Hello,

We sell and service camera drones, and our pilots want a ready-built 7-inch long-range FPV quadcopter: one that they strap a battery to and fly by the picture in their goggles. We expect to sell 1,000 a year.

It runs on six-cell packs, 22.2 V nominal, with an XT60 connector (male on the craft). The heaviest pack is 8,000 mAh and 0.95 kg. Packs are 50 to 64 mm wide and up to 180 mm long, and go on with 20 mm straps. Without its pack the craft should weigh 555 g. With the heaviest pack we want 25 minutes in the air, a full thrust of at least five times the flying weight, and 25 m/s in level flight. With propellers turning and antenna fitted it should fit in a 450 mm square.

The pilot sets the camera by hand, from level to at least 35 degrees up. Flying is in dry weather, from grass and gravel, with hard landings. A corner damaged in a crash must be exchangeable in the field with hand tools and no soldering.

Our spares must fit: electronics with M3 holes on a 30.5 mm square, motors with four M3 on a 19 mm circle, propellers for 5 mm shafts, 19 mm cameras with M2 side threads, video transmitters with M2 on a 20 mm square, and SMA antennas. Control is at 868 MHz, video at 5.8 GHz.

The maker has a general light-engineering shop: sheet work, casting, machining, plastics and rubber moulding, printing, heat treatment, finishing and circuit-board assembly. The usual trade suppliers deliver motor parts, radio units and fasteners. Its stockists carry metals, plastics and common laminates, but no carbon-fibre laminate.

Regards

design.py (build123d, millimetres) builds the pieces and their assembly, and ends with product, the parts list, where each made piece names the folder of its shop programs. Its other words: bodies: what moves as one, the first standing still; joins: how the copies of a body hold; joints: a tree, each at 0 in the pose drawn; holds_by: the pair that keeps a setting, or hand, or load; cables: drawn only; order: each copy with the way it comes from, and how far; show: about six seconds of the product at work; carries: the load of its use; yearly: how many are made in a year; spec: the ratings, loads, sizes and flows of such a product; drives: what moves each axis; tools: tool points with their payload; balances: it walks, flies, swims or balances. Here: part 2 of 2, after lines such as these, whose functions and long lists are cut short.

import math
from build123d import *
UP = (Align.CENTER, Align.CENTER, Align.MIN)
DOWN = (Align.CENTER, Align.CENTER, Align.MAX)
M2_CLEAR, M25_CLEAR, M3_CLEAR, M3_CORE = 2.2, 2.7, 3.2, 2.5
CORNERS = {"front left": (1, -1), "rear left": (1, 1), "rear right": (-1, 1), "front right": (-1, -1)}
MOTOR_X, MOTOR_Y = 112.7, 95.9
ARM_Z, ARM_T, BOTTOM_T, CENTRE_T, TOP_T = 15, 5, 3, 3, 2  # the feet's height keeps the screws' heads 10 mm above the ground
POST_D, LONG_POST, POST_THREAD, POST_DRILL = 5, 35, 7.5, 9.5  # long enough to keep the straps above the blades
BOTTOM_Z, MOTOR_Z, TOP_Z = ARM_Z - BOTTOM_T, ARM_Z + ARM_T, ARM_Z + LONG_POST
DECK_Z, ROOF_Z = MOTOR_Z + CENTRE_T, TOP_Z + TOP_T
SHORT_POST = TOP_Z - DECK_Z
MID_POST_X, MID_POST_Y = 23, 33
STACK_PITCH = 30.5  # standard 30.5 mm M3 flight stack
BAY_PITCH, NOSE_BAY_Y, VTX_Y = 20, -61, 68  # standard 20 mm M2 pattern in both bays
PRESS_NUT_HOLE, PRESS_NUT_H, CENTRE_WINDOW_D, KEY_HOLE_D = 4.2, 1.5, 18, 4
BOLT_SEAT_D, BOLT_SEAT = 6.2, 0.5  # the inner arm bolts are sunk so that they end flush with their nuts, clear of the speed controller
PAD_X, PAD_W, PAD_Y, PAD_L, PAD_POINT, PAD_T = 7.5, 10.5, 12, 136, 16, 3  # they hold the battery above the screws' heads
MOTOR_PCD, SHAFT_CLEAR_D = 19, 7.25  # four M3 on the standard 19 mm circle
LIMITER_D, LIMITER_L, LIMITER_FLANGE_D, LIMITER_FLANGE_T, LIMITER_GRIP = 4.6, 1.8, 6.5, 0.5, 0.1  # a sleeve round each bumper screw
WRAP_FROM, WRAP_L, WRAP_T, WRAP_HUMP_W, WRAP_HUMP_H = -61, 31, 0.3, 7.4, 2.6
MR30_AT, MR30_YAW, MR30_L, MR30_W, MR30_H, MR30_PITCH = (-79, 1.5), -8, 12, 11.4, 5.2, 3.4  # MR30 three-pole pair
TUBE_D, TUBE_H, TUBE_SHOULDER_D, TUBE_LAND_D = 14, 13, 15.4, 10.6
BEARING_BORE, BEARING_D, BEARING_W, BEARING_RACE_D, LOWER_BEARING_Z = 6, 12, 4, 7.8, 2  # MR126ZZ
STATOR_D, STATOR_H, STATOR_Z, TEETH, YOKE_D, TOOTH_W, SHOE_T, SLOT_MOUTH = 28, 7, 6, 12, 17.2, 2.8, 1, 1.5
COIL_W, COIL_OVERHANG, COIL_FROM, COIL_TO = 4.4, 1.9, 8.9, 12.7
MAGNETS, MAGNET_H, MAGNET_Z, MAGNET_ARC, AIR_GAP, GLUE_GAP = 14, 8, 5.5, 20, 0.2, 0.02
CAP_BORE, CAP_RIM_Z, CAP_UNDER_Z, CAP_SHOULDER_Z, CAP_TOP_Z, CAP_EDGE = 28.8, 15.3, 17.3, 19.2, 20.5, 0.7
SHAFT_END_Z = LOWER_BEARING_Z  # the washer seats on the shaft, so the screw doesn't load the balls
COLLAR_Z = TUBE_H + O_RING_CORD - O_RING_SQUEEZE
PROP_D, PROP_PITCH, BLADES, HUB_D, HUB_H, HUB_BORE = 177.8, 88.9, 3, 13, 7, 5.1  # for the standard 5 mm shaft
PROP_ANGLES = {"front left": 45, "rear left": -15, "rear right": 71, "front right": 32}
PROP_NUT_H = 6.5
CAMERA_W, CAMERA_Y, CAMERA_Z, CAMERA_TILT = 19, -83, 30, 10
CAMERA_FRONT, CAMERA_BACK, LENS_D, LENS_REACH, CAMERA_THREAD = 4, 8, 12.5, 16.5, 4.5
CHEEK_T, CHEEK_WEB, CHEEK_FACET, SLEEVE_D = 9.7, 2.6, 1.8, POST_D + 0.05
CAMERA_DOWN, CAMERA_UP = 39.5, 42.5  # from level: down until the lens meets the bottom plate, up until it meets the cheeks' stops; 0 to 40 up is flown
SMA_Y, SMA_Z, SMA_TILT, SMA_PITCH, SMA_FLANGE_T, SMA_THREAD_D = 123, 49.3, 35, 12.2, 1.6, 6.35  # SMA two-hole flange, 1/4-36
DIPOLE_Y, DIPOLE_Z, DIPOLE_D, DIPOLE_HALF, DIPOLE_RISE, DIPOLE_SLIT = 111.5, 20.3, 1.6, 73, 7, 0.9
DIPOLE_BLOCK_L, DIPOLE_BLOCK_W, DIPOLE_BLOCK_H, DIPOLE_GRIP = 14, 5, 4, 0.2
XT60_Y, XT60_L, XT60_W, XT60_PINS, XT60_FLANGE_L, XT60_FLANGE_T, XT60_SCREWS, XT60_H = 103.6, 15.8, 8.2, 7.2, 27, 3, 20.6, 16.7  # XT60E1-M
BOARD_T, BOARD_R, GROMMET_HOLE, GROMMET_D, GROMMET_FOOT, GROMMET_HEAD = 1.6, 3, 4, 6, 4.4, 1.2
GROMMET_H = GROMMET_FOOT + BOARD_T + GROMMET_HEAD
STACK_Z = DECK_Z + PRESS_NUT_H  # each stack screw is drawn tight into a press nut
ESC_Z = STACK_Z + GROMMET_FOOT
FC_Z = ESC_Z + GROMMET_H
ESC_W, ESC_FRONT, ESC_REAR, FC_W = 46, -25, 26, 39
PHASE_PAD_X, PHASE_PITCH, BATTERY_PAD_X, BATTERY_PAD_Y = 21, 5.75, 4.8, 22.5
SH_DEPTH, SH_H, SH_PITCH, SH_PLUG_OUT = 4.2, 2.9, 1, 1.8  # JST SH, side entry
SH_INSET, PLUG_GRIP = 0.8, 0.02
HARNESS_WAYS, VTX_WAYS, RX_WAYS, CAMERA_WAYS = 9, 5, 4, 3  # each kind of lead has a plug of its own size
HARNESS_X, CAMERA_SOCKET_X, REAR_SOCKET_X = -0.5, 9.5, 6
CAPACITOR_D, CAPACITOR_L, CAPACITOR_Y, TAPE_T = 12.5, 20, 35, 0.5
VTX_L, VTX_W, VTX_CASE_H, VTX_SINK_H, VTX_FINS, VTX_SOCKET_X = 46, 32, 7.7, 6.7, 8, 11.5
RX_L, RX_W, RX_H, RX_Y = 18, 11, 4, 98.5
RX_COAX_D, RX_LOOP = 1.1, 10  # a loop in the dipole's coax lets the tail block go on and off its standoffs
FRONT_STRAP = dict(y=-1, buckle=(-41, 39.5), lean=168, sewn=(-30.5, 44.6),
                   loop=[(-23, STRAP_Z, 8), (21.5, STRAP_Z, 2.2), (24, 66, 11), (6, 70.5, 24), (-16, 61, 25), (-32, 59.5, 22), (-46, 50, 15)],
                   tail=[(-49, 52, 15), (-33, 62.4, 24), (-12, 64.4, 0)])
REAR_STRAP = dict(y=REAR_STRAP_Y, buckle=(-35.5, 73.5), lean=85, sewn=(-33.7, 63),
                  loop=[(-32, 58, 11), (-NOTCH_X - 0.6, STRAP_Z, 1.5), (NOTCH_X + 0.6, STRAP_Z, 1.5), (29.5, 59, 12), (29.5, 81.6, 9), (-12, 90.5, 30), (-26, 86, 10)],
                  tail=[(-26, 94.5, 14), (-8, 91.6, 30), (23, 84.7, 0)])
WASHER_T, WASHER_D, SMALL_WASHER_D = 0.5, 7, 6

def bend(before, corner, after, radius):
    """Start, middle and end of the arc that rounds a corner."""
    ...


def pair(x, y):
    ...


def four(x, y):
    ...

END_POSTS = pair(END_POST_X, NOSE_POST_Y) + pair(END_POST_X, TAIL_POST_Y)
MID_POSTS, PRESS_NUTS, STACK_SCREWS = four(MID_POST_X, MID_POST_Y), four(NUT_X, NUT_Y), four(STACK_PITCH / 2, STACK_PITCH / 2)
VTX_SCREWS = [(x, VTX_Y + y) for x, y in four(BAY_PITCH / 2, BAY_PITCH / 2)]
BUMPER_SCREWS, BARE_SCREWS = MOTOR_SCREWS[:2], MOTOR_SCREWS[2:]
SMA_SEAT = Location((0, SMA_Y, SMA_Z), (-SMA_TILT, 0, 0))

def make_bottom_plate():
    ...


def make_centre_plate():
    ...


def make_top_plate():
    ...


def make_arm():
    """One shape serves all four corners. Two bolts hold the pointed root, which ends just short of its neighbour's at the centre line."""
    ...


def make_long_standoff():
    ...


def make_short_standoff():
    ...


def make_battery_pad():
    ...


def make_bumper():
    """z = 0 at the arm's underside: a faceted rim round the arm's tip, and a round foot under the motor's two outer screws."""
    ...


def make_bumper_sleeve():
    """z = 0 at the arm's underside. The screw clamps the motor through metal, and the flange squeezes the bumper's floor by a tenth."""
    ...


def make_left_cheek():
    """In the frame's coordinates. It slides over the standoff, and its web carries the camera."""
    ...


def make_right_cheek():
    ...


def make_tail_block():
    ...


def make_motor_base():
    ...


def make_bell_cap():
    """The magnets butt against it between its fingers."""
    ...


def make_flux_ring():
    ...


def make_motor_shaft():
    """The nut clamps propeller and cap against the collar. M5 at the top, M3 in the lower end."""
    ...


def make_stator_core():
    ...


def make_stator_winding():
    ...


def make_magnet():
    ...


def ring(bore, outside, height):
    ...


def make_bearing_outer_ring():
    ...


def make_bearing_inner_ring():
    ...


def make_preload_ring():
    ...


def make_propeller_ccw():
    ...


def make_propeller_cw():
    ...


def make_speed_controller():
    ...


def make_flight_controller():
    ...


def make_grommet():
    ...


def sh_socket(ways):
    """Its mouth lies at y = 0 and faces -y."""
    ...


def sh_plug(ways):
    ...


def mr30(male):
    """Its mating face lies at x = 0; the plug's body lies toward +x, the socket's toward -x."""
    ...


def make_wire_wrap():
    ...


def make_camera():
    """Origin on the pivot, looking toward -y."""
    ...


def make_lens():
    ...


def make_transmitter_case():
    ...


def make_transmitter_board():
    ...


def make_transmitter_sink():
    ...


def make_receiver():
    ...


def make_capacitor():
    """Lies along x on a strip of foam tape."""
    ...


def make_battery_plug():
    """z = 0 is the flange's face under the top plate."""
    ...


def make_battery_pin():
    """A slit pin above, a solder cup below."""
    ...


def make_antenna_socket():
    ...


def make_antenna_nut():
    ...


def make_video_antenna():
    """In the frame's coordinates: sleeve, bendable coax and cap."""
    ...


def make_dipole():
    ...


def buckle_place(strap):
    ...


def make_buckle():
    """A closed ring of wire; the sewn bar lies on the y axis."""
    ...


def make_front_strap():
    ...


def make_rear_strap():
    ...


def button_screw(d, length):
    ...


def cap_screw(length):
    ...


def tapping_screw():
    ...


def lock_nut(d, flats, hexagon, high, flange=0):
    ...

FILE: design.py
def make_press_nut():
    with BuildPart() as nut:
        Cylinder(6.3 / 2, PRESS_NUT_H, align=UP)
        Cylinder(PRESS_NUT_HOLE / 2, 0.9, align=DOWN)
        Hole(1.5)
    return nut.part


# ---- Places

OVER = Location((0, 0, 0), (180, 0, 0))
HEADINGS = {name: math.degrees(math.atan2(j * (MOTOR_Y - MID_POST_Y), i * (MOTOR_X - MID_POST_X))) for name, (i, j) in CORNERS.items()}
HANDS = [i * j for i, j in CORNERS.values()]  # 1: anticlockwise from above
MOTORS = [Location((i * MOTOR_X, j * MOTOR_Y, MOTOR_Z), (0, 0, HEADINGS[name])) for name, (i, j) in CORNERS.items()]
ROTORS = [Location((i * MOTOR_X, j * MOTOR_Y, MOTOR_Z), (0, 0, PROP_ANGLES[name])) for name, (i, j) in CORNERS.items()]
ARM_TIPS = [motor * Location((0, 0, -ARM_T)) for motor in MOTORS]
MR30S = [motor * Location((MR30_AT[0], hand * MR30_AT[1], 0), (0, 0, hand * MR30_YAW)) for motor, hand in zip(MOTORS, HANDS)]
BEARING_ZS = (LOWER_BEARING_Z, TUBE_H - BEARING_W)
CAMERA = Location((0, CAMERA_Y, CAMERA_Z), (-CAMERA_TILT, 0, 0))
CAMERA_PIVOTS = [Location((i * (CAMERA_W / 2 + CHEEK_WEB), CAMERA_Y, CAMERA_Z), (0, 90 * i, 0)) for i in (1, -1)]
VTX_BOARD_Z, FC_TOP, SH_Y = ARM_Z + VTX_CASE_H, FC_Z + BOARD_T, FC_W / 2 - SH_INSET
HARNESS_PORTS = [Location((HARNESS_X, ESC_FRONT + SH_INSET, ESC_Z), (0, 180, 0)), Location((HARNESS_X, -SH_Y, FC_TOP))]
VTX_PORTS = [Location((REAR_SOCKET_X, SH_Y, FC_TOP), (0, 0, 180)), Location((VTX_SOCKET_X, VTX_Y - VTX_L / 2 + 5, VTX_BOARD_Z + BOARD_T))]
CAMERA_PORT, RX_PORT = Location((CAMERA_SOCKET_X, -SH_Y, FC_TOP)), Location((-REAR_SOCKET_X, SH_Y, FC_TOP), (0, 0, 180))
CUP_Z = ROOF_Z - XT60_H

if __name__ == "__main__":
    arm, bumper, sleeve, wrap, pad = make_arm(), make_bumper(), make_bumper_sleeve(), make_wire_wrap(), make_battery_pad()
    long_post, short_post, press_nut, grommet = make_long_standoff(), make_short_standoff(), make_press_nut(), make_grommet()
    base, core, winding, outer_ring, inner_ring = make_motor_base(), make_stator_core(), make_stator_winding(), make_bearing_outer_ring(), make_bearing_inner_ring()
    cap, flux_ring, magnet, shaft, preload_ring = make_bell_cap(), make_flux_ring(), make_magnet(), make_motor_shaft(), make_preload_ring()
    washer, small_washer = ring(M3_CLEAR, WASHER_D, WASHER_T), ring(M3_CLEAR, SMALL_WASHER_D, WASHER_T)
    propeller_ccw, propeller_cw, propeller_nut, stack_nut = make_propeller_ccw(), make_propeller_cw(), lock_nut(5, 8, 4.7, PROP_NUT_H, 11), lock_nut(3, 5.5, 2.4, 4)
    m3 = {length: button_screw(3, length) for length in (5, 8, 10, 12, 16, 25)}
    m25, m2, tapping, wave_washer = button_screw(2.5, 5), cap_screw(6), tapping_screw(), ring(M2_CLEAR, 5, WASHER_T)
    motor_plug, motor_socket, buckle, pin = mr30(True), mr30(False), make_buckle(), make_battery_pin()
    sockets, plugs = [{n: shape(n) for n in (HARNESS_WAYS, VTX_WAYS, RX_WAYS, CAMERA_WAYS)} for shape in (sh_socket, sh_plug)]
    assembly = Compound(children=[
        Location((0, 0, BOTTOM_Z)) * make_bottom_plate(),  # Bottom plate-1
        Location((0, 0, MOTOR_Z)) * make_centre_plate(),  # Centre plate-1
        Location((0, 0, TOP_Z)) * make_top_plate(),  # Top plate-1
        *[tip * arm for tip in ARM_TIPS],  # Arm
        *[Location((x, y, ARM_Z)) * long_post for x, y in END_POSTS],  # Long standoff
        *[Location((x, y, DECK_Z)) * short_post for x, y in MID_POSTS],  # Short standoff
        *[Location((x, y, DECK_Z)) * press_nut for x, y in PRESS_NUTS + STACK_SCREWS],  # Press nut
        *[Location((x, y, BOTTOM_Z + BOLT_SEAT)) * OVER * m3[12] for x, y in PRESS_NUTS],  # Inner arm bolt
        *[Location((x, y, BOTTOM_Z)) * OVER * m3[16] for x, y in MID_POSTS],  # Outer arm bolt
        *[Location((x, y, BOTTOM_Z)) * OVER * m3[8] for x, y in END_POSTS],  # Frame screw
        *[Location((x, y, ROOF_Z)) * m3[8] for x, y in END_POSTS + MID_POSTS],  # Top screw
        *[Location((i * PAD_X, PAD_Y, ROOF_Z), (0, 0, 90 - 90 * i)) * pad for i in (1, -1)],  # Battery pad
        *[tip * bumper for tip in ARM_TIPS],  # Bumper
        *[tip * wrap for tip in ARM_TIPS],  # Wire wrap
        *[tip * Location((x, y)) * OVER * m3[8] for tip in ARM_TIPS for x, y in BARE_SCREWS],  # Motor screw
        *[tip * Location((x, y)) * sleeve for tip in ARM_TIPS for x, y in BUMPER_SCREWS],  # Bumper sleeve
        *[tip * Location((x, y, -LIMITER_L - LIMITER_FLANGE_T)) * OVER * m3[10] for tip in ARM_TIPS for x, y in BUMPER_SCREWS],  # Bumper screw
        *[motor * base for motor in MOTORS],  # Motor base
        *[motor * core for motor in MOTORS],  # Stator core
        *[motor * winding for motor in MOTORS],  # Stator winding
        *[motor * Location((0, 0, z)) * outer_ring for motor in MOTORS for z in BEARING_ZS],  # Bearing outer ring
        *[rotor * Location((0, 0, z)) * inner_ring for rotor in ROTORS for z in BEARING_ZS],  # Bearing inner ring
        *[rotor * shaft for rotor in ROTORS],  # Motor shaft
        *[rotor * Location((0, 0, (TUBE_H + COLLAR_Z) / 2)) * preload_ring for rotor in ROTORS],  # Preload ring
        *[rotor * cap for rotor in ROTORS],  # Bell cap
        *[rotor * flux_ring for rotor in ROTORS],  # Flux ring
        *[rotor * Location((0, 0, 0), (0, 0, 360 * k / MAGNETS)) * magnet for rotor in ROTORS for k in range(MAGNETS)],  # Rotor magnet
        *[rotor * Location((0, 0, SHAFT_END_Z - WASHER_T)) * washer for rotor in ROTORS],  # Shaft washer
        *[rotor * Location((0, 0, SHAFT_END_Z - WASHER_T)) * OVER * m3[5] for rotor in ROTORS],  # Shaft screw
        *[rotor * Location((0, 0, CAP_TOP_Z)) * propeller_cw for rotor in ROTORS[::2]],  # Propeller CW
        *[rotor * Location((0, 0, CAP_TOP_Z)) * propeller_ccw for rotor in ROTORS[1::2]],  # Propeller CCW
        *[rotor * Location((0, 0, CAP_TOP_Z + HUB_H)) * propeller_nut for rotor in ROTORS],  # Propeller nut
        *[place * motor_plug for place in MR30S],  # Motor plug
        *[place * motor_socket for place in MR30S],  # Motor socket
        *[Location((x, y, MOTOR_Z - WASHER_T)) * small_washer for x, y in STACK_SCREWS],  # Stack washer
        *[Location((x, y, MOTOR_Z - WASHER_T)) * OVER * m3[25] for x, y in STACK_SCREWS],  # Stack screw
        *[Location((x, y, STACK_Z + level * GROMMET_H)) * grommet for level in (0, 1) for x, y in STACK_SCREWS],  # Grommet
        *[Location((x, y, STACK_Z + 2 * GROMMET_H)) * stack_nut for x, y in STACK_SCREWS],  # Stack nut
        Location((0, 0, ESC_Z)) * make_speed_controller(),  # Speed controller-1
        Location((0, 0, FC_Z)) * make_flight_controller(),  # Flight controller-1
        *[port * sockets[HARNESS_WAYS] for port in HARNESS_PORTS],  # Harness socket
        *[port * plugs[HARNESS_WAYS] for port in HARNESS_PORTS],  # Harness plug
        *[port * sockets[VTX_WAYS] for port in VTX_PORTS],  # Transmitter socket
        *[port * plugs[VTX_WAYS] for port in VTX_PORTS],  # Transmitter plug
        RX_PORT * sockets[RX_WAYS],  # Signal socket-1
        RX_PORT * plugs[RX_WAYS],  # Signal plug-1
        CAMERA_PORT * sockets[CAMERA_WAYS],  # Camera socket-1
        CAMERA_PORT * plugs[CAMERA_WAYS],  # Camera plug-1
        Location((0, CAPACITOR_Y, DECK_Z)) * make_capacitor(),  # Capacitor-1
        Location() * make_left_cheek(),  # Left cheek-1
        Location() * make_right_cheek(),  # Right cheek-1
        CAMERA * make_camera(),  # Camera-1
        CAMERA * make_lens(),  # Camera lens-1
        *[pivot * wave_washer for pivot in CAMERA_PIVOTS],  # Camera washer
        *[pivot * Location((0, 0, WASHER_T)) * m2 for pivot in CAMERA_PIVOTS],  # Camera screw
        Location((0, VTX_Y, ARM_Z)) * make_transmitter_case(),  # Transmitter case-1
        Location((0, VTX_Y, VTX_BOARD_Z)) * make_transmitter_board(),  # Transmitter board-1
        Location((0, VTX_Y, VTX_BOARD_Z + BOARD_T)) * make_transmitter_sink(),  # Transmitter heat sink-1
        *[Location((x, y, BOTTOM_Z)) * OVER * m2 for x, y in VTX_SCREWS],  # Transmitter screw
        Location((0, RX_Y, ARM_Z)) * make_receiver(),  # Receiver-1
        Location() * make_tail_block(),  # Tail block-1
        Location((0, DIPOLE_Y, DIPOLE_Z)) * make_dipole(),  # Receiver dipole-1
        SMA_SEAT * make_antenna_socket(),  # Antenna socket-1
        *[SMA_SEAT * Location((0, j * SMA_PITCH / 2, SMA_FLANGE_T)) * tapping for j in (1, -1)],  # Socket screw
        SMA_SEAT * make_antenna_nut(),  # Antenna nut-1
        Location() * make_video_antenna(),  # Video antenna-1
        Location((0, XT60_Y, TOP_Z)) * make_battery_plug(),  # Battery plug-1
        *[Location((x, y, CUP_Z)) * pin for x, y in pair(XT60_PINS / 2, XT60_Y)],  # Battery pin
        *[Location((x, y, ROOF_Z)) * m25 for x, y in pair(XT60_SCREWS / 2, XT60_Y)],  # Plug screw
        Location((0, FRONT_STRAP["y"], 0)) * make_front_strap(),  # Front strap-1
        Location((0, REAR_STRAP["y"], 0)) * make_rear_strap(),  # Rear strap-1
        *[buckle_place(strap) * buckle for strap in (FRONT_STRAP, REAR_STRAP)],  # Buckle
    ])


# ---- Cables

def lead(d, colour, corners, first="frame", widest=8):
    """A cable of diameter d along corners (x, y, z); each bend takes what room its two straights leave it, up to the widest, in diameters."""
    points = [Vector(c) for c in corners]
    ways = [(b - a).normalized() for a, b in zip(points, points[1:])]
    need = [0, *[math.tan(math.radians(a.get_angle(b)) / 2) for a, b in zip(ways, ways[1:])], 0]
    room = [0.98 * (b - a).length / max(p + q, 1e-6) for a, b, p, q in zip(points, points[1:], need, need[1:])]
    through = [(points[0], ways[0])]
    for k in range(1, len(points) - 1):
        if need[k] > 0.005:
            arc = bend(*points[k - 1:k + 2], min(room[k - 1], room[k], widest * d))
            through += zip(arc, (ways[k - 1], (ways[k - 1] + ways[k]).normalized(), ways[k]))
    through.append((points[-1], ways[-1]))
    through = [t for t, after in zip(through[1:], through[2:] + [None]) if (t[0] - points[0]).length > 1 and (not after or (after[0] - t[0]).length > 1)]
    return {"d": d, "finish": colour + " rubber",
            "through": [[first if k == 0 else "frame", [round(v, 2) for v in p], [round(v, 3) for v in way]] for k, (p, way) in enumerate([(points[0], ways[0]), *through])]}


def at(place, x, y, z):
    return tuple((place * Location((x, y, z))).position)


PHASE_D, BATTERY_D, SIGNAL_D, COAX_D = 2.2, 4.2, 0.8, 1.8  # 18 AWG, 12 AWG, 30 AWG, RG178


def motor_leads(k):
    """From the winding along the arm to the plug, and from the socket round the standoff to the speed controller's pads."""
    (i, j), hand, low, high = list(CORNERS.values())[k], HANDS[k], PHASE_D / 2 + 0.1, ESC_Z + BOARD_T + PHASE_D / 2
    for n in (-1, 0, 1):
        v, pin, lane, pad = hand * n * (PHASE_D + 0.1), hand * n * MR30_PITCH, 10.2 - 2.3 * n, (1.5 - n) * PHASE_PITCH
        # Two leads pass inside the stack's grommet, the third outside it
        last = [(lane + 0.3, 21.5 + 0.7 * n), (lane - 0.4, pad)] if n >= 0 else [(PHASE_PAD_X, 21)]
        yield lead(PHASE_D, "black", [at(MOTORS[k], -10.5, v, STATOR_Z - COIL_OVERHANG - PHASE_D / 2), at(MOTORS[k], -15, v, low),
                                      at(MOTORS[k], WRAP_FROM + 0.5, v, low), at(MR30S[k], MR30_L + 2, pin, MR30_H / 2), at(MR30S[k], MR30_L, pin, MR30_H / 2)])
        yield lead(PHASE_D, "black", [at(MR30S[k], -MR30_L, pin, MR30_H / 2), at(MR30S[k], -MR30_L - 2.5, pin, MR30_H / 2), (i * (25 - 0.5 * n), j * (40.2 + 2.3 * n), DECK_Z + 3),
                                      (i * (16.7 - 2.3 * n), j * (37 + 1.4 * n), DECK_Z + 3), (i * (15.6 - 2.6 * n), j * (28.5 + 0.7 * n), high + 0.4),
                                      *[(i * x, j * y, high + 1.3) for x, y in last], (i * PHASE_PAD_X, j * pad, high + 0.9)], widest=3.1)


def plug_end(place, way, ways, out=0):
    return at(place, (way - (ways - 1) / 2) * SH_PITCH, -SH_PLUG_OUT - out, SH_H / 2)


def body_leads():
    over_vtx, over_capacitor, pad_z = VTX_BOARD_Z + BOARD_T + VTX_SINK_H + 2.8, DECK_Z + CAPACITOR_D + 3.8, ESC_Z + BOARD_T
    for i, colour in ((1, "red"), (-1, "black")):
        x = i * XT60_PINS / 2
        yield lead(BATTERY_D, colour, [(x, XT60_Y - 2.2, CUP_Z + 2.5), (x, 93, CUP_Z + 3.5), (x, 60, over_vtx), (x, 42, over_capacitor), (x, 30, over_capacitor), (i * BATTERY_PAD_X, BATTERY_PAD_Y, pad_z + 1.5)])
        y, z, end = CAPACITOR_Y - i * 2.5, DECK_Z + TAPE_T + CAPACITOR_D / 2, -CAPACITOR_L / 2
        yield lead(1, colour, [(end, y, z), (end - 5.5 + i, y, z + 2.5), (end - 5.5 + i, 27 + i * 0.6, z + 5.5), (i * BATTERY_PAD_X - 3, 27.2 + i * 0.6, z + 3.2 - 0.6 * i), (i * BATTERY_PAD_X, BATTERY_PAD_Y + 1.5, pad_z + 0.5)])
    for n, colour in enumerate(("red", "red", "black", "black", "yellow", "green", "blue", "white", "orange")):
        lower, upper = (HARNESS_PORTS[0], HARNESS_WAYS - 1 - n, HARNESS_WAYS), (HARNESS_PORTS[1], n, HARNESS_WAYS)
        yield lead(SIGNAL_D, colour, [plug_end(*lower), plug_end(*lower, 6), plug_end(*upper, 9.5), plug_end(*upper)])
    for n, colour in enumerate(("red", "black", "yellow")):
        yield lead(SIGNAL_D, colour, [at(CAMERA, n - 1, CAMERA_BACK + 2, 0), at(CAMERA, n - 1, CAMERA_BACK + 9, 0), (n - 6, -57, DECK_Z + 13), (n + 3, -44, DECK_Z + 17),
                                      plug_end(CAMERA_PORT, n, CAMERA_WAYS, 8), plug_end(CAMERA_PORT, n, CAMERA_WAYS)], "camera")
    for n, colour in enumerate(("red", "black", "black", "yellow", "green")):
        start, (x, y, z) = (VTX_PORTS[0], VTX_WAYS - 1 - n, VTX_WAYS), plug_end(VTX_PORTS[1], n, VTX_WAYS)
        yield lead(SIGNAL_D, colour, [plug_end(*start), plug_end(*start, 2.5), (x, 28, DECK_Z + 16), (x, 42.5, DECK_Z + 15), (x, 44, z), (x, y, z)])
    for n, colour in enumerate(("red", "black", "blue", "white")):
        start, x = (RX_PORT, RX_WAYS - 1 - n, RX_WAYS), n - 10.2
        yield lead(SIGNAL_D, colour, [plug_end(*start), plug_end(*start, 2.5), (x, 29, DECK_Z + 16), (x, 45, DECK_Z + 15), (x, 60, over_vtx - 2), (x, RX_Y - 3, over_vtx - 2), (x + 2.5, RX_Y - 3, ARM_Z + RX_H)])
    yield lead(COAX_D, "tan", [(0, VTX_Y + VTX_L / 2, VTX_BOARD_Z + 2.5), (0, 108, VTX_BOARD_Z + 2.5), at(SMA_SEAT, 0, 0, -9)])
    rear, front, low = RX_Y + RX_LOOP / 2, RX_Y - RX_LOOP / 2, ARM_Z + RX_H + RX_COAX_D / 2
    yield lead(RX_COAX_D, "grey", [(2 - RX_L / 2, rear, low), (RX_LOOP, rear, low), (RX_LOOP, front, low + 1), (0, front, low + 2), (0, DIPOLE_Y - DIPOLE_BLOCK_W / 2, DIPOLE_Z + 0.5)])


# ---- Product

def made(folder, material, finish):
    return {"folder": folder, "material": material, "finish": finish}


def bought(name, finish, grams, **more):
    return {"bought": name, "finish": finish, "grams": grams, **more}


def thread(male, d, pitch, start, end):
    return {"male": male, "d": d, "pitch": pitch, "from": list(start), "to": list(end)}


def copies(name, first, last=None):
    return [f"{name}-{n}" for n in range(first, (last or first) + 1)]


def share(name, k, each=1):
    """The copies of a piece that belong to corner k."""
    return copies(name, k * each + 1, (k + 1) * each)


def post_threads(length):
    return [thread(False, 3, 0.5, (0, 0, 0), (0, 0, POST_THREAD)), thread(False, 3, 0.5, (0, 0, length), (0, 0, length - POST_THREAD))]


ABOVE, BELOW, BEHIND = [0, 0, 1], [0, 0, -1], [0, 1, 0]
SMA_WAY = list(Plane(SMA_SEAT).z_dir)
PROPELLERS = ["Propeller CW-1", "Propeller CCW-1", "Propeller CW-2", "Propeller CCW-2"]


def put(what, way=None, travel=20, **more):
    return {"put": [what] if isinstance(what, str) else what, **({"from": way, "travel": travel} if way else {}), **more}


def motor_steps(k):
    n, (lower, upper) = k + 1, zip(share("Bearing outer ring", k, 2), share("Bearing inner ring", k, 2))
    return [{"group": f"bell {n}", "steps": [put(f"Bell cap-{n}"), put(f"Flux ring-{n}", BELOW), put(share("Rotor magnet", k, MAGNETS), BELOW), put(f"Motor shaft-{n}", BELOW, 30),
                                             put(f"Preload ring-{n}", BELOW)]},
            {"group": f"motor {n}", "steps": [put(f"Motor base-{n}"), put(list(lower), BELOW), put(list(upper), ABOVE), put([f"Stator core-{n}", f"Stator winding-{n}"], ABOVE),
                                              put(f"@bell {n}", ABOVE, 25), put(f"Shaft washer-{n}", BELOW), put(f"Shaft screw-{n}", BELOW)]},
            {"group": f"bumper {n}", "steps": [put(f"Bumper-{n}"), put(share("Bumper sleeve", k, 2), BELOW)]},
            put(f"@motor {n}", ABOVE), put(share("Motor screw", k, 2), BELOW), put(f"@bumper {n}", BELOW), put(share("Bumper screw", k, 2), BELOW)]


def motor_joins(k):
    n = k + 1
    return [[f"Stator core-{n}", f"Motor base-{n}", "glue"], [f"Flux ring-{n}", f"Bell cap-{n}", "glue"], [f"Motor shaft-{n}", f"Bell cap-{n}", "press"],
            [f"Shaft screw-{n}", f"Motor shaft-{n}", "glue"], *[[screw, f"Motor base-{n}", "glue"] for screw in share("Motor screw", k, 2) + share("Bumper screw", k, 2)],
            *[[magnet, f"Flux ring-{n}", "glue"] for magnet in share("Rotor magnet", k, MAGNETS)],
            *[[race, f"Motor base-{n}", "glue"] for race in share("Bearing outer ring", k, 2)],  # retaining compound: warm aluminium lets a press fit go
            *[[sleeve, f"Bumper-{n}", "press"] for sleeve in share("Bumper sleeve", k, 2)], [f"Wire wrap-{n}", f"Arm-{n}", "tie"],
            # The pair holds by its contacts' springs, and its six leads and the tape keep it on the arm
            [f"Motor plug-{n}", f"Motor socket-{n}", "press"]]


def plugged(plug, place):
    return put(plug, list(-Plane(place).y_dir), 3.5)


CARBON = ("phenolic laminate", "#262628 plastic")
BLACK_TPU, SMOKE = ("TPU", "#2c2c30 plastic"), ("PC", "#8d8a84 plastic")  # the propellers are translucent
ANODISED = "black anodised"
STATOR = "wound stator of brushless motor 2807 1300KV, 12N14P, 25 V 42 A"
BEARING, CAMERA_UNIT, VTX = "ball bearing MR126ZZ 6 x 12 x 4, class P5", "FPV camera 19 mm, 1/3 inch, 1200 TVL, 5 V", "video transmitter 5.8 GHz 2.5 W, 7 to 36 V"
XT60, AERIAL_UNIT, STRAP = "XT60E1-M panel connector 60 A, 180 A peak", "video antenna 5.8 GHz, SMA, 180 mm", "battery strap 20 x 250, hook and loop, with buckle"

product = {
    "name": "7-inch long-range FPV quadcopter",
    "yearly": 1000,
    "pieces": {
        "Bottom plate": made("bottom_plate", *CARBON), "Centre plate": made("centre_plate", *CARBON), "Top plate": made("top_plate", *CARBON),
        "Arm": made("arm", "aluminium 7075-T6", ANODISED),
        "Long standoff": {**made("long_standoff", "aluminium 6061-T6", ANODISED), "threads": post_threads(LONG_POST)},
        "Short standoff": {**made("short_standoff", "aluminium 6061-T6", ANODISED), "threads": post_threads(SHORT_POST)},
        "Battery pad": made("battery_pad", "rubber EPDM", "black rubber"),
        "Bumper": made("bumper", *BLACK_TPU), "Left cheek": made("left_cheek", *BLACK_TPU), "Right cheek": made("right_cheek", *BLACK_TPU), "Tail block": made("tail_block", *BLACK_TPU),
        "Bumper sleeve": made("bumper_sleeve", "aluminium 6061-T6", "aluminium"),
        "Motor base": made("motor_base", "aluminium 7075-T6", ANODISED),
        "Bell cap": made("bell_cap", "aluminium 7075-T6", ANODISED),
        "Flux ring": made("flux_ring", "mild steel S235", "blackened steel"),
        "Motor shaft": made("motor_shaft", "stainless steel 420", "stainless steel"),
        "Propeller CW": made("propeller_cw", *SMOKE), "Propeller CCW": made("propeller_ccw", *SMOKE),
        "Speed controller": made("speed_controller", "FR4", "black plastic"), "Flight controller": made("flight_controller", "FR4", "black plastic"),
        "Stator core": bought(STATOR, "#30352f paint", 13, material="electrical steel M270-35A"), "Stator winding": bought(STATOR, "copper", 6.5, material="copper"),
        "Rotor magnet": bought("arc magnet N52H 8 x 5.2 x 1.1 for brushless motor 2807", "nickel", 0.33),
        "Bearing outer ring": bought(BEARING, "steel", 1.2), "Bearing inner ring": bought(BEARING, "steel", 0.5),
        "Preload ring": {"bought": "ORING 6x1"}, "Shaft washer": {"bought": "ISO7089 M3"}, "Shaft screw": {"bought": "ISO7380 M3x5"}, "Motor screw": {"bought": "ISO7380 M3x8"}, "Bumper screw": {"bought": "ISO7380 M3x10"},
        "Propeller nut": bought("flanged nylon-insert lock nut M5, aluminium", "#6a6b70 paint", 0.7, threads=[thread(False, 5, 0.8, (0, 0, 0), (0, 0, PROP_NUT_H))]),
        "Frame screw": {"bought": "ISO7380 M3x8", "finish": "stainless steel"}, "Top screw": {"bought": "ISO7380 M3x8", "finish": "stainless steel"},
        "Inner arm bolt": {"bought": "ISO7380 M3x12"}, "Outer arm bolt": {"bought": "ISO7380 M3x16"}, "Press nut": {"bought": "CLINCH M3"},
        "Stack screw": {"bought": "ISO7380 M3x25"}, "Stack washer": bought("small washer ISO 7092 M3, 3.2 x 6 x 0.5", "steel", 0.08), "Stack nut": {"bought": "ISO10511 M3"},
        "Grommet": bought("M3 flight stack damping grommet", "black rubber", 0.15, material="silicone"),
        "Camera screw": {"bought": "ISO4762 M2x6", "finish": "blackened steel"}, "Camera washer": {"bought": "DIN137 M2", "finish": "blackened steel"}, "Transmitter screw": {"bought": "ISO4762 M2x6"},
        "Plug screw": {"bought": "ISO7380 M2.5x5", "finish": "stainless steel"}, "Socket screw": {"bought": "TAPPING 2.2x6.5"},
        "Wire wrap": bought("cloth harness tape", "#3a3a3e fabric", 0.3, material="fabric"),
        "Motor plug": bought("MR30-M three-pole motor plug", "black plastic", 1.2), "Motor socket": bought("MR30-FB three-pole motor socket", "black plastic", 1.2),
        "Harness socket": bought("JST SH socket, 9 ways", "white plastic", 0.16), "Harness plug": bought("JST SH plug, 9 ways", "white plastic", 0.09),
        "Transmitter socket": bought("JST SH socket, 5 ways", "white plastic", 0.11), "Transmitter plug": bought("JST SH plug, 5 ways", "white plastic", 0.06),
        "Signal socket": bought("JST SH socket, 4 ways", "white plastic", 0.1), "Signal plug": bought("JST SH plug, 4 ways", "white plastic", 0.05),
        "Camera socket": bought("JST SH socket, 3 ways", "white plastic", 0.08), "Camera plug": bought("JST SH plug, 3 ways", "white plastic", 0.04),
        "Capacitor": bought("low-ESR electrolytic capacitor 1000 uF 35 V, 12.5 x 20", "#3a2a1c plastic", 3.8),
        "Camera": bought(CAMERA_UNIT, "black plastic", 5, threads=[thread(False, 2, 0.4, (i * CAMERA_W / 2, 0, 0), (i * (CAMERA_W / 2 - CAMERA_THREAD), 0, 0)) for i in (1, -1)]),
        "Camera lens": bought(CAMERA_UNIT, "#3c3c40 plastic", 3),
        "Transmitter case": bought(VTX, ANODISED, 8, material="aluminium 6061-T6", threads=[thread(False, 2, 0.4, (x, y, 0), (x, y, 4.5)) for x, y in four(BAY_PITCH / 2, BAY_PITCH / 2)]),
        "Transmitter board": bought(VTX, "#b8322a plastic", 5), "Transmitter heat sink": bought(VTX, ANODISED, 8, material="aluminium 6061-T6"),
        "Receiver": bought("control receiver 868 MHz, 5 V, in heat-shrink", "black plastic", 1.5),
        "Receiver dipole": bought("T dipole antenna 868 MHz", "black rubber", 3),
        "Antenna socket": bought("SMA two-hole flange socket with pigtail", "gold", 3, threads=[thread(True, SMA_THREAD_D, 0.706, (0, 0, SMA_FLANGE_T + 8.5), (0, 0, SMA_FLANGE_T + 1))]),
        "Antenna nut": bought(AERIAL_UNIT, "gold", 2.5, threads=[thread(False, SMA_THREAD_D, 0.706, (0, 0, SMA_FLANGE_T + 3.5), (0, 0, SMA_FLANGE_T + 8.5))]),
        "Video antenna": bought(AERIAL_UNIT, "black plastic", 9),
        "Battery plug": bought(XT60, "black plastic", 2.4, threads=[thread(False, 2.5, 0.45, (x, y, 0), (x, y, -XT60_FLANGE_T)) for x, y in pair(XT60_SCREWS / 2, 0)]),
        "Battery pin": bought(XT60, "gold", 1),
        "Front strap": bought(STRAP, "#2a2a2c fabric", 4, material="fabric"), "Rear strap": bought(STRAP, "#2a2a2c fabric", 4, material="fabric"), "Buckle": bought(STRAP, "chrome", 1.9),
    },
    "bodies": {
        "frame": ["Bottom plate-1"],
        **{f"{name} rotor": [PROPELLERS[k], *share("Rotor magnet", k, MAGNETS), *share("Bearing inner ring", k, 2),
                             *[f"{piece}-{k + 1}" for piece in ("Motor shaft", "Preload ring", "Bell cap", "Flux ring", "Shaft washer", "Shaft screw", "Propeller nut")]] for k, name in enumerate(CORNERS)},
        "camera": ["Camera-1", "Camera lens-1", "Camera screw-1", "Camera screw-2"],
    },

    "joins": [
        *[join for k in range(4) for join in motor_joins(k)],
        *[[nut, "Centre plate-1", "press"] for nut in copies("Press nut", 1, 8)],
        *[[f"{screw}-{n}", f"{nut}-{n}", "glue"] for screw, nut in (("Inner arm bolt", "Press nut"), ("Outer arm bolt", "Short standoff"), ("Frame screw", "Long standoff")) for n in range(1, 5)],
        *[[pad, "Top plate-1", "glue"] for pad in copies("Battery pad", 1, 2)], ["Capacitor-1", "Centre plate-1", "glue"], ["Receiver-1", "Bottom plate-1", "glue"],
        ["Receiver dipole-1", "Tail block-1", "snap"],
        ["Harness socket-1", "Speed controller-1", "solder"], ["Transmitter socket-2", "Transmitter board-1", "solder"],
        *[[socket, "Flight controller-1", "solder"] for socket in ("Harness socket-2", "Transmitter socket-1", "Signal socket-1", "Camera socket-1")],
        *[[f"{kind} plug-{n}", f"{kind} socket-{n}", "press"] for kind, count in (("Harness", 2), ("Transmitter", 2), ("Signal", 1), ("Camera", 1)) for n in range(1, count + 1)],
        ["Front strap-1", "Top plate-1", "tie"], ["Rear strap-1", "Top plate-1", "tie"],
    ],
    "joints": [
        *[{"name": name, "type": "hinge", "on": "frame", "moves": f"{name} rotor", "at": list(motor.position), "axis": [0, 0, hand]} for name, motor, hand in zip(CORNERS, MOTORS, HANDS)],
        {"name": "camera tilt", "type": "hinge", "on": "frame", "moves": "camera", "at": [0, CAMERA_Y, CAMERA_Z], "axis": [-1, 0, 0], "range": [-CAMERA_DOWN - CAMERA_TILT, CAMERA_UP - CAMERA_TILT], "holds_by": ["Left cheek-1", "Camera-1"]},
    ],
    # 1,300 rpm a volt is 7.3 mN m an ampere. Each motor is held to 18 A lasting and 36 A peak; at its own 42 A it would reach 21,500 rpm and 2.4 kg of thrust
    "drives": [{"joint": name, "by": [f"Stator core-{k + 1}", share("Rotor magnet", k, MAGNETS)[0]], "rated": 0.13, "peak": 0.26, "speed": 21500 * 6} for k, name in enumerate(CORNERS)],
    "tools": [{"on": "Top plate-1", "at": [0, PAD_Y, ROOF_Z + PAD_T], "payload_kg": 0.95}],  # the heaviest battery, which is sold apart
    "balances": True,  # it flies
    # Battery rail, 22.2 V (25.2 V full), 12 A in hover, 60 A lasting and 145 A in bursts: XT60 (red to its square end), two 12 AWG leads, speed controller, capacitor, surge diode.
    # It has no main fuse, as is usual in flight; the flight controller reads its voltage and, from the speed controller's four shunts, its current, and holds the lasting current to 60 A.
    # Each motor, held to 18 A lasting and 36 A peak: a bridge of 40 V 100 A transistors with its own shunt, three 18 AWG leads and an MR30 pair. Position comes from back-EMF, braking is electrical.
    # A lead conducts two thirds of the time: 14.7 and 29.4 A rms. An MR30 is rated 15 and 30 A in still air, and lies here in the propeller's wash.
    # 10 V rail, 0.1 A, from the speed controller's converter: the four gate drivers.
    # Nine-way harness, 0.8 A behind a 2 A fuse: battery rail and ground, two leads each, four throttle signals, which also bring back each motor's current, and the signal of the summed current between the two boards.
    # Video transmitter, battery rail, 0.6 A: five leads from the flight controller (supply, two grounds, video, control); RG178 to the antenna socket.
    # 5 V rail, 0.6 A, from the flight controller's converter or from USB, each through a diode: camera (three leads) and receiver (four leads; coax to the dipole).
    # 3.3 V rails, from a regulator on each board: 0.05 A for the four motor processors; 0.25 A for the flight processor, inertial sensor, overlay and log memory.
    # There is no stop button: the radio's switch or a lost link disarms the bridges, and the XT60 isolates.
    # A plug-in current limiter for the first power-up after a crash or repair is packed with the craft; it doesn't fly and isn't modelled.
    "cables": [*[cable for k in range(4) for cable in motor_leads(k)], *body_leads()],
    "order": [
        put("Bottom plate-1"), *[put(arm, ABOVE) for arm in copies("Arm", 1, 4)],
        {"group": "centre", "steps": [put("Centre plate-1"), put(copies("Press nut", 1, 8), ABOVE), put(copies("Stack washer", 1, 4), BELOW), put(copies("Stack screw", 1, 4), BELOW, 30)]},
        put("@centre", ABOVE), put(copies("Inner arm bolt", 1, 4), BELOW),
        put(copies("Short standoff", 1, 4), ABOVE), put(copies("Outer arm bolt", 1, 4), BELOW),
        put(copies("Long standoff", 1, 4), ABOVE), put(copies("Frame screw", 1, 4), BELOW),
        *[step for k in range(4) for step in motor_steps(k)],
        {"group": "speed controller", "steps": [put("Speed controller-1"), put("Harness socket-1", BELOW), put(copies("Grommet", 1, 4), ABOVE), plugged("Harness plug-1", HARNESS_PORTS[0])]},
        put("@speed controller", ABOVE), put("Capacitor-1", ABOVE),
        *[step for k in range(4) for step in (put(f"Motor socket-{k + 1}", ABOVE), put(f"Motor plug-{k + 1}", list(Plane(MR30S[k]).x_dir), 6))],
        put(copies("Wire wrap", 1, 4), in_place="wound"),
        {"group": "flight controller", "steps": [put("Flight controller-1"), put(["Harness socket-2", "Camera socket-1", "Transmitter socket-1", "Signal socket-1"], ABOVE), put(copies("Grommet", 5, 8), ABOVE)]},
        put("@flight controller", ABOVE), put(copies("Stack nut", 1, 4), ABOVE),
        {"group": "transmitter", "steps": [put(["Transmitter case-1", "Transmitter board-1", "Transmitter heat sink-1"]), put("Transmitter socket-2", ABOVE), plugged("Transmitter plug-2", VTX_PORTS[1])]},
        put("@transmitter", ABOVE), put(copies("Transmitter screw", 1, 4), BELOW), put("Receiver-1", ABOVE),
        {"group": "nose", "steps": [put(["Camera-1", "Camera lens-1"]), put("Left cheek-1", [1, 0, 0]), put("Right cheek-1", [-1, 0, 0]),
                                    *[put(f"Camera {piece}-{n}", [i, 0, 0]) for n, i in ((1, 1), (2, -1)) for piece in ("washer", "screw")]]},
        put("@nose", ABOVE, 40),
        plugged("Harness plug-2", HARNESS_PORTS[1]), plugged("Camera plug-1", CAMERA_PORT), plugged("Transmitter plug-1", VTX_PORTS[0]), plugged("Signal plug-1", RX_PORT),
        {"group": "tail", "steps": [put("Tail block-1"), put("Antenna socket-1", SMA_WAY), put(copies("Socket screw", 1, 2), SMA_WAY), put("Receiver dipole-1", BEHIND)]},
        put("@tail", ABOVE, 40),
        put(["Battery plug-1", *copies("Battery pin", 1, 2)], ABOVE),  # its leads are soldered before the top plate goes on, and it stays when that comes off
        {"group": "roof", "steps": [put("Top plate-1"), put(copies("Battery pad", 1, 2), ABOVE)]},
        put("@roof", ABOVE, 25), put(copies("Plug screw", 1, 2), ABOVE), put(copies("Top screw", 1, 8), ABOVE),
        # Each buckle comes sewn into its strap, and the two go on as one
        put(copies("Buckle", 1, 2), ABOVE), put(["Front strap-1", "Rear strap-1"], in_place="threaded"),
        put(["Video antenna-1", "Antenna nut-1"], SMA_WAY),
        put(PROPELLERS, ABOVE), put(copies("Propeller nut", 1, 4), ABOVE),
    ],
    "show": [
        {"move": {"camera tilt": 20}, "seconds": 1},
        {"move": {name: 360 for name in CORNERS}, "seconds": 1.5},
        {"move": {name: 2520 for name in CORNERS}, "seconds": 3, "steady": True},
        {"move": {"camera tilt": 0}, "seconds": 0.8},
    ],
    "carries": [{"on": copies("Battery pad", 1, 2), "newtons": 60}],
    "spec": {"grams": 555, "volts": 22.2, "mates": [["Centre plate-1", f"holes {STACK_PITCH}"], ["Arm-1", f"PCD {MOTOR_PCD}"]]},
}
